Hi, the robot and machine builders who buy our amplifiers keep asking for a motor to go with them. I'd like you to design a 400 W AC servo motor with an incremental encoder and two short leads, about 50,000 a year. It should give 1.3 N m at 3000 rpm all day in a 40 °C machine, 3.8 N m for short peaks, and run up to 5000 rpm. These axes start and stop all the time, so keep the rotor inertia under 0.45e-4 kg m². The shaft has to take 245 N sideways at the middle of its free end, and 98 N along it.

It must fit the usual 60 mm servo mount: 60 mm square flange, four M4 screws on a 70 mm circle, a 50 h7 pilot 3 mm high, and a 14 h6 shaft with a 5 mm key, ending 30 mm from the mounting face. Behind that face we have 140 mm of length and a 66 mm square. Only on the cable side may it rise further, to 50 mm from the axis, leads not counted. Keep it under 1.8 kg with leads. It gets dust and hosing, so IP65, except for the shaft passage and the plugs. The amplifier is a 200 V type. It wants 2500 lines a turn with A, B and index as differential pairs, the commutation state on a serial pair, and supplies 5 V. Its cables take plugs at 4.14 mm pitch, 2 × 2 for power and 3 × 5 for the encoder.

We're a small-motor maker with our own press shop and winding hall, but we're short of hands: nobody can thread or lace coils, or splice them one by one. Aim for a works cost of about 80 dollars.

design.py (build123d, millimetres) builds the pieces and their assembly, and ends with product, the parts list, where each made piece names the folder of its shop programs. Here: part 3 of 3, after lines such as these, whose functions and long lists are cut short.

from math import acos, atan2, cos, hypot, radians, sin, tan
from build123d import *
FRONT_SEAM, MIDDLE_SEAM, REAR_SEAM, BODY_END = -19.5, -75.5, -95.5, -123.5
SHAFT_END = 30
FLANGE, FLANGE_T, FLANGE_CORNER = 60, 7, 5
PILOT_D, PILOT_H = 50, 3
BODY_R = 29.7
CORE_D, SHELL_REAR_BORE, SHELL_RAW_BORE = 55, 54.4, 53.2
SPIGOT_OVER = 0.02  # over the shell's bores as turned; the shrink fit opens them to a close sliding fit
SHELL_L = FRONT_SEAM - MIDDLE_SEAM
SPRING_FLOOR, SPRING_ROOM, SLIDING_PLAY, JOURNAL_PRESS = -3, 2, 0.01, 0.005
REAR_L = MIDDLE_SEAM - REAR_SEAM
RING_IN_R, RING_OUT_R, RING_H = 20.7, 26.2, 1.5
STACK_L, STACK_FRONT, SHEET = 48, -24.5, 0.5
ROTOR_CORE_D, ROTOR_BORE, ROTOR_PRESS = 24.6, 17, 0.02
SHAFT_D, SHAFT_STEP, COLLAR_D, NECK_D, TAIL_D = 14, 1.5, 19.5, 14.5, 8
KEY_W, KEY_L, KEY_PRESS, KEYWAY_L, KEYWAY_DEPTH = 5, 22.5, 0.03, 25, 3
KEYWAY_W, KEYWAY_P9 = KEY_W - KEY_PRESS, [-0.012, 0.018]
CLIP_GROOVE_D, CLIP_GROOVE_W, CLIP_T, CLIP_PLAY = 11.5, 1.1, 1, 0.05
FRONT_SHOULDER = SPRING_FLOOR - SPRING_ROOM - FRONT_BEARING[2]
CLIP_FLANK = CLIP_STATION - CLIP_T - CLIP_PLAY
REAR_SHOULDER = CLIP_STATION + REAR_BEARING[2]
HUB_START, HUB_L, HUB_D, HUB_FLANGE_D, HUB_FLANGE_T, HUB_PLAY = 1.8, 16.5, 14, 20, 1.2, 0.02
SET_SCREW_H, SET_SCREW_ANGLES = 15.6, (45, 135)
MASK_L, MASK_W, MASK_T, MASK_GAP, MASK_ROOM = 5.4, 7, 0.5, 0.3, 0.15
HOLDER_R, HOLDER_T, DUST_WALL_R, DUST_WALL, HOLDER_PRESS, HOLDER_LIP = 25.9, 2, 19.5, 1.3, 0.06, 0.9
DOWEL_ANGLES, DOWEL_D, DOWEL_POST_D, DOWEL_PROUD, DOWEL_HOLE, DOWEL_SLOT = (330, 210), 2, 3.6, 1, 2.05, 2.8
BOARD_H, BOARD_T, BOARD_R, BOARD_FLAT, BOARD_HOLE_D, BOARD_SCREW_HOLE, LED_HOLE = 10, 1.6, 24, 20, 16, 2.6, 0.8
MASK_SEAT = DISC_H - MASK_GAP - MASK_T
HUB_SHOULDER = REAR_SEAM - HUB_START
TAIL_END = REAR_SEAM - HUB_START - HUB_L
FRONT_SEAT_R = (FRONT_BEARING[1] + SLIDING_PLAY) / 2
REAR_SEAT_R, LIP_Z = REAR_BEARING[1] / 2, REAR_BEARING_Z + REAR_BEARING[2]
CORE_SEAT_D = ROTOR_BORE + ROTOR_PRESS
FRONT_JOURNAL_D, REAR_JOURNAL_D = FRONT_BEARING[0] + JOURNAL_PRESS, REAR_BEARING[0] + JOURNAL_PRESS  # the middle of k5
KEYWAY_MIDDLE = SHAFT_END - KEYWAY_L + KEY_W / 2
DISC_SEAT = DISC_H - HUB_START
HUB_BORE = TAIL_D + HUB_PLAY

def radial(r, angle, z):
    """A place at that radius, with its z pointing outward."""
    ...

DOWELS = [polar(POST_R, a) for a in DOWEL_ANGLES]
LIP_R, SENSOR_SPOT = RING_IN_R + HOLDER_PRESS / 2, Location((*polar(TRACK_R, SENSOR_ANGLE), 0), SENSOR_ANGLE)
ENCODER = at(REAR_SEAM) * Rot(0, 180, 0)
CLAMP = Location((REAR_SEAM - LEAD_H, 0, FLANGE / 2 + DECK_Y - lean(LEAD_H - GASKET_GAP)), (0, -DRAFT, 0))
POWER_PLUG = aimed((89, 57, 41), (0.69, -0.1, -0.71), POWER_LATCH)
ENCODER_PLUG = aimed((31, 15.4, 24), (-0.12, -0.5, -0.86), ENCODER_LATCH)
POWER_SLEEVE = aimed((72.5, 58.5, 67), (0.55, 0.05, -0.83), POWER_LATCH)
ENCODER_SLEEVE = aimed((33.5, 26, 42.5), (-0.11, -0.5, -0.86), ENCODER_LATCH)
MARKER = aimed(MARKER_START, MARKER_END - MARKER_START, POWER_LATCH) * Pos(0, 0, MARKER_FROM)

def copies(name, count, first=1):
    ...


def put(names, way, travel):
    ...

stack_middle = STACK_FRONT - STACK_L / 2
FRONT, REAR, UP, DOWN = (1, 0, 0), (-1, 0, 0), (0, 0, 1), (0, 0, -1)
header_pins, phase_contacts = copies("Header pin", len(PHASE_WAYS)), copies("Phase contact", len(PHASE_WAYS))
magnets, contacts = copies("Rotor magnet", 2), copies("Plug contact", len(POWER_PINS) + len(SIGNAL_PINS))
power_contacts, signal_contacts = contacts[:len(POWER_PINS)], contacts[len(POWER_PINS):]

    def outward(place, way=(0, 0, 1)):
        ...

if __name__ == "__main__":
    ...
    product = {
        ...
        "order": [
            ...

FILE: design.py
            {"group": "rotor", "steps": [
                put("Shaft-1", FRONT, 10),
                put("Balance ring-1", REAR, 100), put("Rotor core-1", REAR, 100),
                *[put(name, REAR, 100) for name in magnets[::-1]], put("Magnet sleeve-1", REAR, 100), put("Balance ring-2", REAR, 50),
                put(["Front bearing inner ring-1", "Front bearing outer ring-1"], FRONT, 55)]},
            put("@rotor", FRONT, 110),  # a fixture guides it against the magnets' pull and backs the rear bearing's inner ring
            put("Circlip-1", REAR, 25),
            put("Wave washer-1", FRONT, 45),
            put("Front bracket-1", FRONT, 60),
            put(copies("Frame screw", 4), FRONT, 95),
            {"put": ["Sealant-1"], "in_place": "poured"},
            put("Cap gasket-1", UP, 10),
            {"group": "phase plug", "steps": [put("Phase plug-1", UP, 10), put(phase_contacts, UP, 15)]}, put("@phase plug", UP, 15),
            put("Earth lug-1", UP, 10), put("Earth screw-1", UP, 15),
            put("Crimp collar-1", UP, 15), put("Power grommet-1", UP, 15), put("Power cap-1", UP, 20),
            put(copies("Small screw", 2, 6), UP, 25),
            put("Sensor holder-1", REAR, 25), put(copies("Small screw", 2, 4), REAR, 25), put("Encoder LED-1", REAR, 20), put("Encoder mask-1", REAR, 20),
            {"group": "disc", "steps": [put("Disc hub-1", REAR, 10), put("Code disc-1", REAR, 20)]},
            put("@disc", REAR, 25),
            {"group": "board", "steps": [put("Encoder board-1", REAR, 5), put("Board socket-1", REAR, 8), put("Photo receiver-1", FRONT, 5)]},
            put("@board", REAR, 20), put(copies("Board screw", 3), REAR, 15),
            # tightened with the hub pushed against its shoulder, once the disc is turned to the rotor's poles
            *[put(f"Set screw-{n + 1}", outward(ENCODER * radial(0, a, 0)), 10) for n, a in enumerate(SET_SCREW_ANGLES)],
            put("Board plug-1", REAR, 15),
            put("Cover gasket-1", REAR, 25),
            {"group": "cover", "steps": [put("Encoder cover-1", REAR, 10), {"put": ["Nut plate-1"], "path": [[0, 0, -5], [20, 0, 0]]}, put("Encoder grommet-1", UP, 10),
                                         put("Lead clamp-1", outward(CLAMP), 10), put(copies("Clamp screw", 2), outward(CLAMP), 15)]},
            put("@cover", REAR, 35), put(copies("Cover screw", 4), REAR, 40),
            put(["Power lead sleeve-1"], outward(POWER_SLEEVE), 30), put(["Encoder lead sleeve-1"], outward(ENCODER_SLEEVE), 10), put("Earth marker-1", outward(MARKER), 10),
            {"group": "power plug", "steps": [put("Power plug-1", UP, 10), put(power_contacts, outward(POWER_PLUG, DOWN), 25)]}, put("@power plug", FRONT, 20),
            {"group": "encoder plug", "steps": [put("Encoder plug-1", UP, 10), put(signal_contacts, outward(ENCODER_PLUG, DOWN), 25)]}, put("@encoder plug", FRONT, 30),
            put("Rating label-1", (0, -1, 0), 10), put("Key-1", DOWN, 8),
        ],
        "show": [{"move": {"shaft": 180}, "seconds": 1}, {"move": {"shaft": 90}, "seconds": 0.7}, {"move": {"shaft": 1170}, "seconds": 2.5, "steady": True}, {"move": {"shaft": 0}, "seconds": 2}],
        "tolerances": {
            # Summed as scatter, the closely held faces keep the wave washer's room at 2 +-0.12, the disc at 0.3 +-0.12 from the mask,
            # and the mask's slits parallel to the disc's within a sixth of a line pitch
            "Front bracket": {"general": "ISO 2768-mK", "datums": [[PILOT_D / 2 + 2, 0, 0], [PILOT_D / 2, 0, PILOT_H / 2]],
                              "features": [{"at": [PILOT_D / 2, 0, PILOT_H / 2], "size": "h7"},
                                           {"at": [FRONT_SEAT_R, 0, FRONT_SHOULDER + 5], "size": "JS6", "position": 0.03, "ra": 0.8},
                                           {"at": [(CORE_D + SPIGOT_OVER) / 2, 0, FRONT_SEAM - 1], "size": "js7", "position": 0.03},
                                           {"at": [FRONT_SEAT_R - 2, 0, SPRING_FLOOR], "place": 0.03}, {"at": [BODY_R - 1, 0, FRONT_SEAM], "place": 0.03}]},

            "Stator shell": {"general": "ISO 2768-mK", "datums": [[BODY_R - 1, 0, SHELL_L], [CORE_D / 2, 0, SHELL_L / 2]],
                             "features": [{"at": [CORE_D / 2, 0, SHELL_L / 2], "size": "H6"}, {"at": [SHELL_REAR_BORE / 2, 0, 1], "size": "H7", "position": 0.03},
                                          {"at": [BODY_R - 1, 0, 0], "place": 0.05}]},
            "Rear bracket": {"general": "ISO 2768-mK", "datums": [[BODY_R - 1, 0, REAR_L], [(SHELL_REAR_BORE + SPIGOT_OVER) / 2, 0, REAR_L + 1]],
                             "features": [{"at": [(SHELL_REAR_BORE + SPIGOT_OVER) / 2, 0, REAR_L + 1], "size": "js7"},
                                          {"at": [REAR_SEAT_R, 0, LIP_Z - 4], "size": "H7", "position": 0.03, "ra": 0.8},
                                          {"at": [RING_IN_R, 0, 0], "size": "JS7", "position": 0.03},
                                          {"at": [REAR_SEAT_R - 1, 0, LIP_Z], "place": 0.03}, {"at": [0, RING_OUT_R - 2, -RING_H], "place": 0.03}]},
            "Shaft": {"general": "ISO 2768-mK", "datums": [[NECK_D / 2 - 0.8, 0, REAR_SHOULDER], [FRONT_JOURNAL_D / 2, 0, FRONT_SHOULDER + 5]],
                      "features": [{"at": [SHAFT_D / 2, 0, SHAFT_END / 2], "size": "h6", "position": 0.02, "ra": 0.8},
                                   {"at": [FRONT_JOURNAL_D / 2, 0, FRONT_SHOULDER + 5], "size": "js5", "ra": 0.4},
                                   {"at": [REAR_JOURNAL_D / 2, 0, REAR_SHOULDER - 4], "size": "js5", "position": 0.02, "ra": 0.4},
                                   {"at": [CORE_SEAT_D / 2, 0, stack_middle], "size": "js5", "position": 0.02},
                                   {"at": [TAIL_D / 2, 0, TAIL_END + 8], "size": "h6", "position": 0.02},
                                   {"at": [0, KEYWAY_DEPTH / 2 - SHAFT_D / 2, KEYWAY_MIDDLE - KEYWAY_W / 2], "size": KEYWAY_P9},
                                   {"at": [COLLAR_D / 2 - 1, 0, FRONT_SHOULDER], "place": 0.05}, {"at": [TAIL_D / 2 + 1, 0, HUB_SHOULDER], "place": 0.03},
                                   {"at": [CLIP_GROOVE_D / 2 + 0.1, 0, CLIP_FLANK], "place": 0.03}]},
            "Disc hub": {"general": "ISO 2768-mK", "datums": [[HUB_D / 2 - 1.5, 0, 0], [HUB_BORE / 2, 0, HUB_L / 2]],
                         "features": [{"at": [HUB_BORE / 2, 0, HUB_L / 2], "size": "JS7"}, {"at": [HUB_FLANGE_D / 2 - 1, 0, DISC_SEAT], "place": 0.03}]},
            "Sensor holder": {"general": "ISO 2768-mK", "datums": [[0, HOLDER_R - 2, 0], [0, LIP_R, -HOLDER_LIP / 3]],
                              "features": [*[{"at": [x + DOWEL_D / 2, y, BOARD_H - RING_H + BOARD_T / 2], "position": 0.15} for x, y in DOWELS],
                                           *[{"at": list((SENSOR_SPOT * Pos(x, y, MASK_SEAT - RING_H + z)).position), "place": 0.075}
                                             for x, y, z in ((0, MASK_W / 2 - 0.5, 0), (0, -MASK_W / 2, MASK_ROOM), (-MASK_L / 2, 0, MASK_ROOM))]]},
            "Rotor core": {"general": "ISO 2768-mK", "datums": [[ROTOR_CORE_D / 2 - 1, 0, STACK_L], [ROTOR_BORE / 2, 0, STACK_L / 2]],
                           "features": [{"at": [ROTOR_BORE / 2, 0, STACK_L / 2], "size": "JS6"}, {"at": [ROTOR_CORE_D / 2, 0, STACK_L / 2], "size": "h8", "position": 0.03}]},
        },
        "stands": False, "mounted": ["Front bracket-1"],
        "spec": {
            "grams": 1600, "volts": 106, "watts": 400, "rpm": 3000, "ip": 65,  # the mass is with both leads; shaft passage and plugs aren't sealed
            "mates": [["Front bracket-1", "PCD 70"]],
            "loads": [{"on": "Shaft-1", "newtons": 245, "way": [0, 0, -1], "at": [SHAFT_END / 2, 0, FLANGE / 2]}, {"on": "Shaft-1", "newtons": 98, "way": [1, 0, 0], "at": [SHAFT_END, 0, FLANGE / 2]},
                      {"joint": "shaft", "newton_metres": 3.8}],
        },
    }
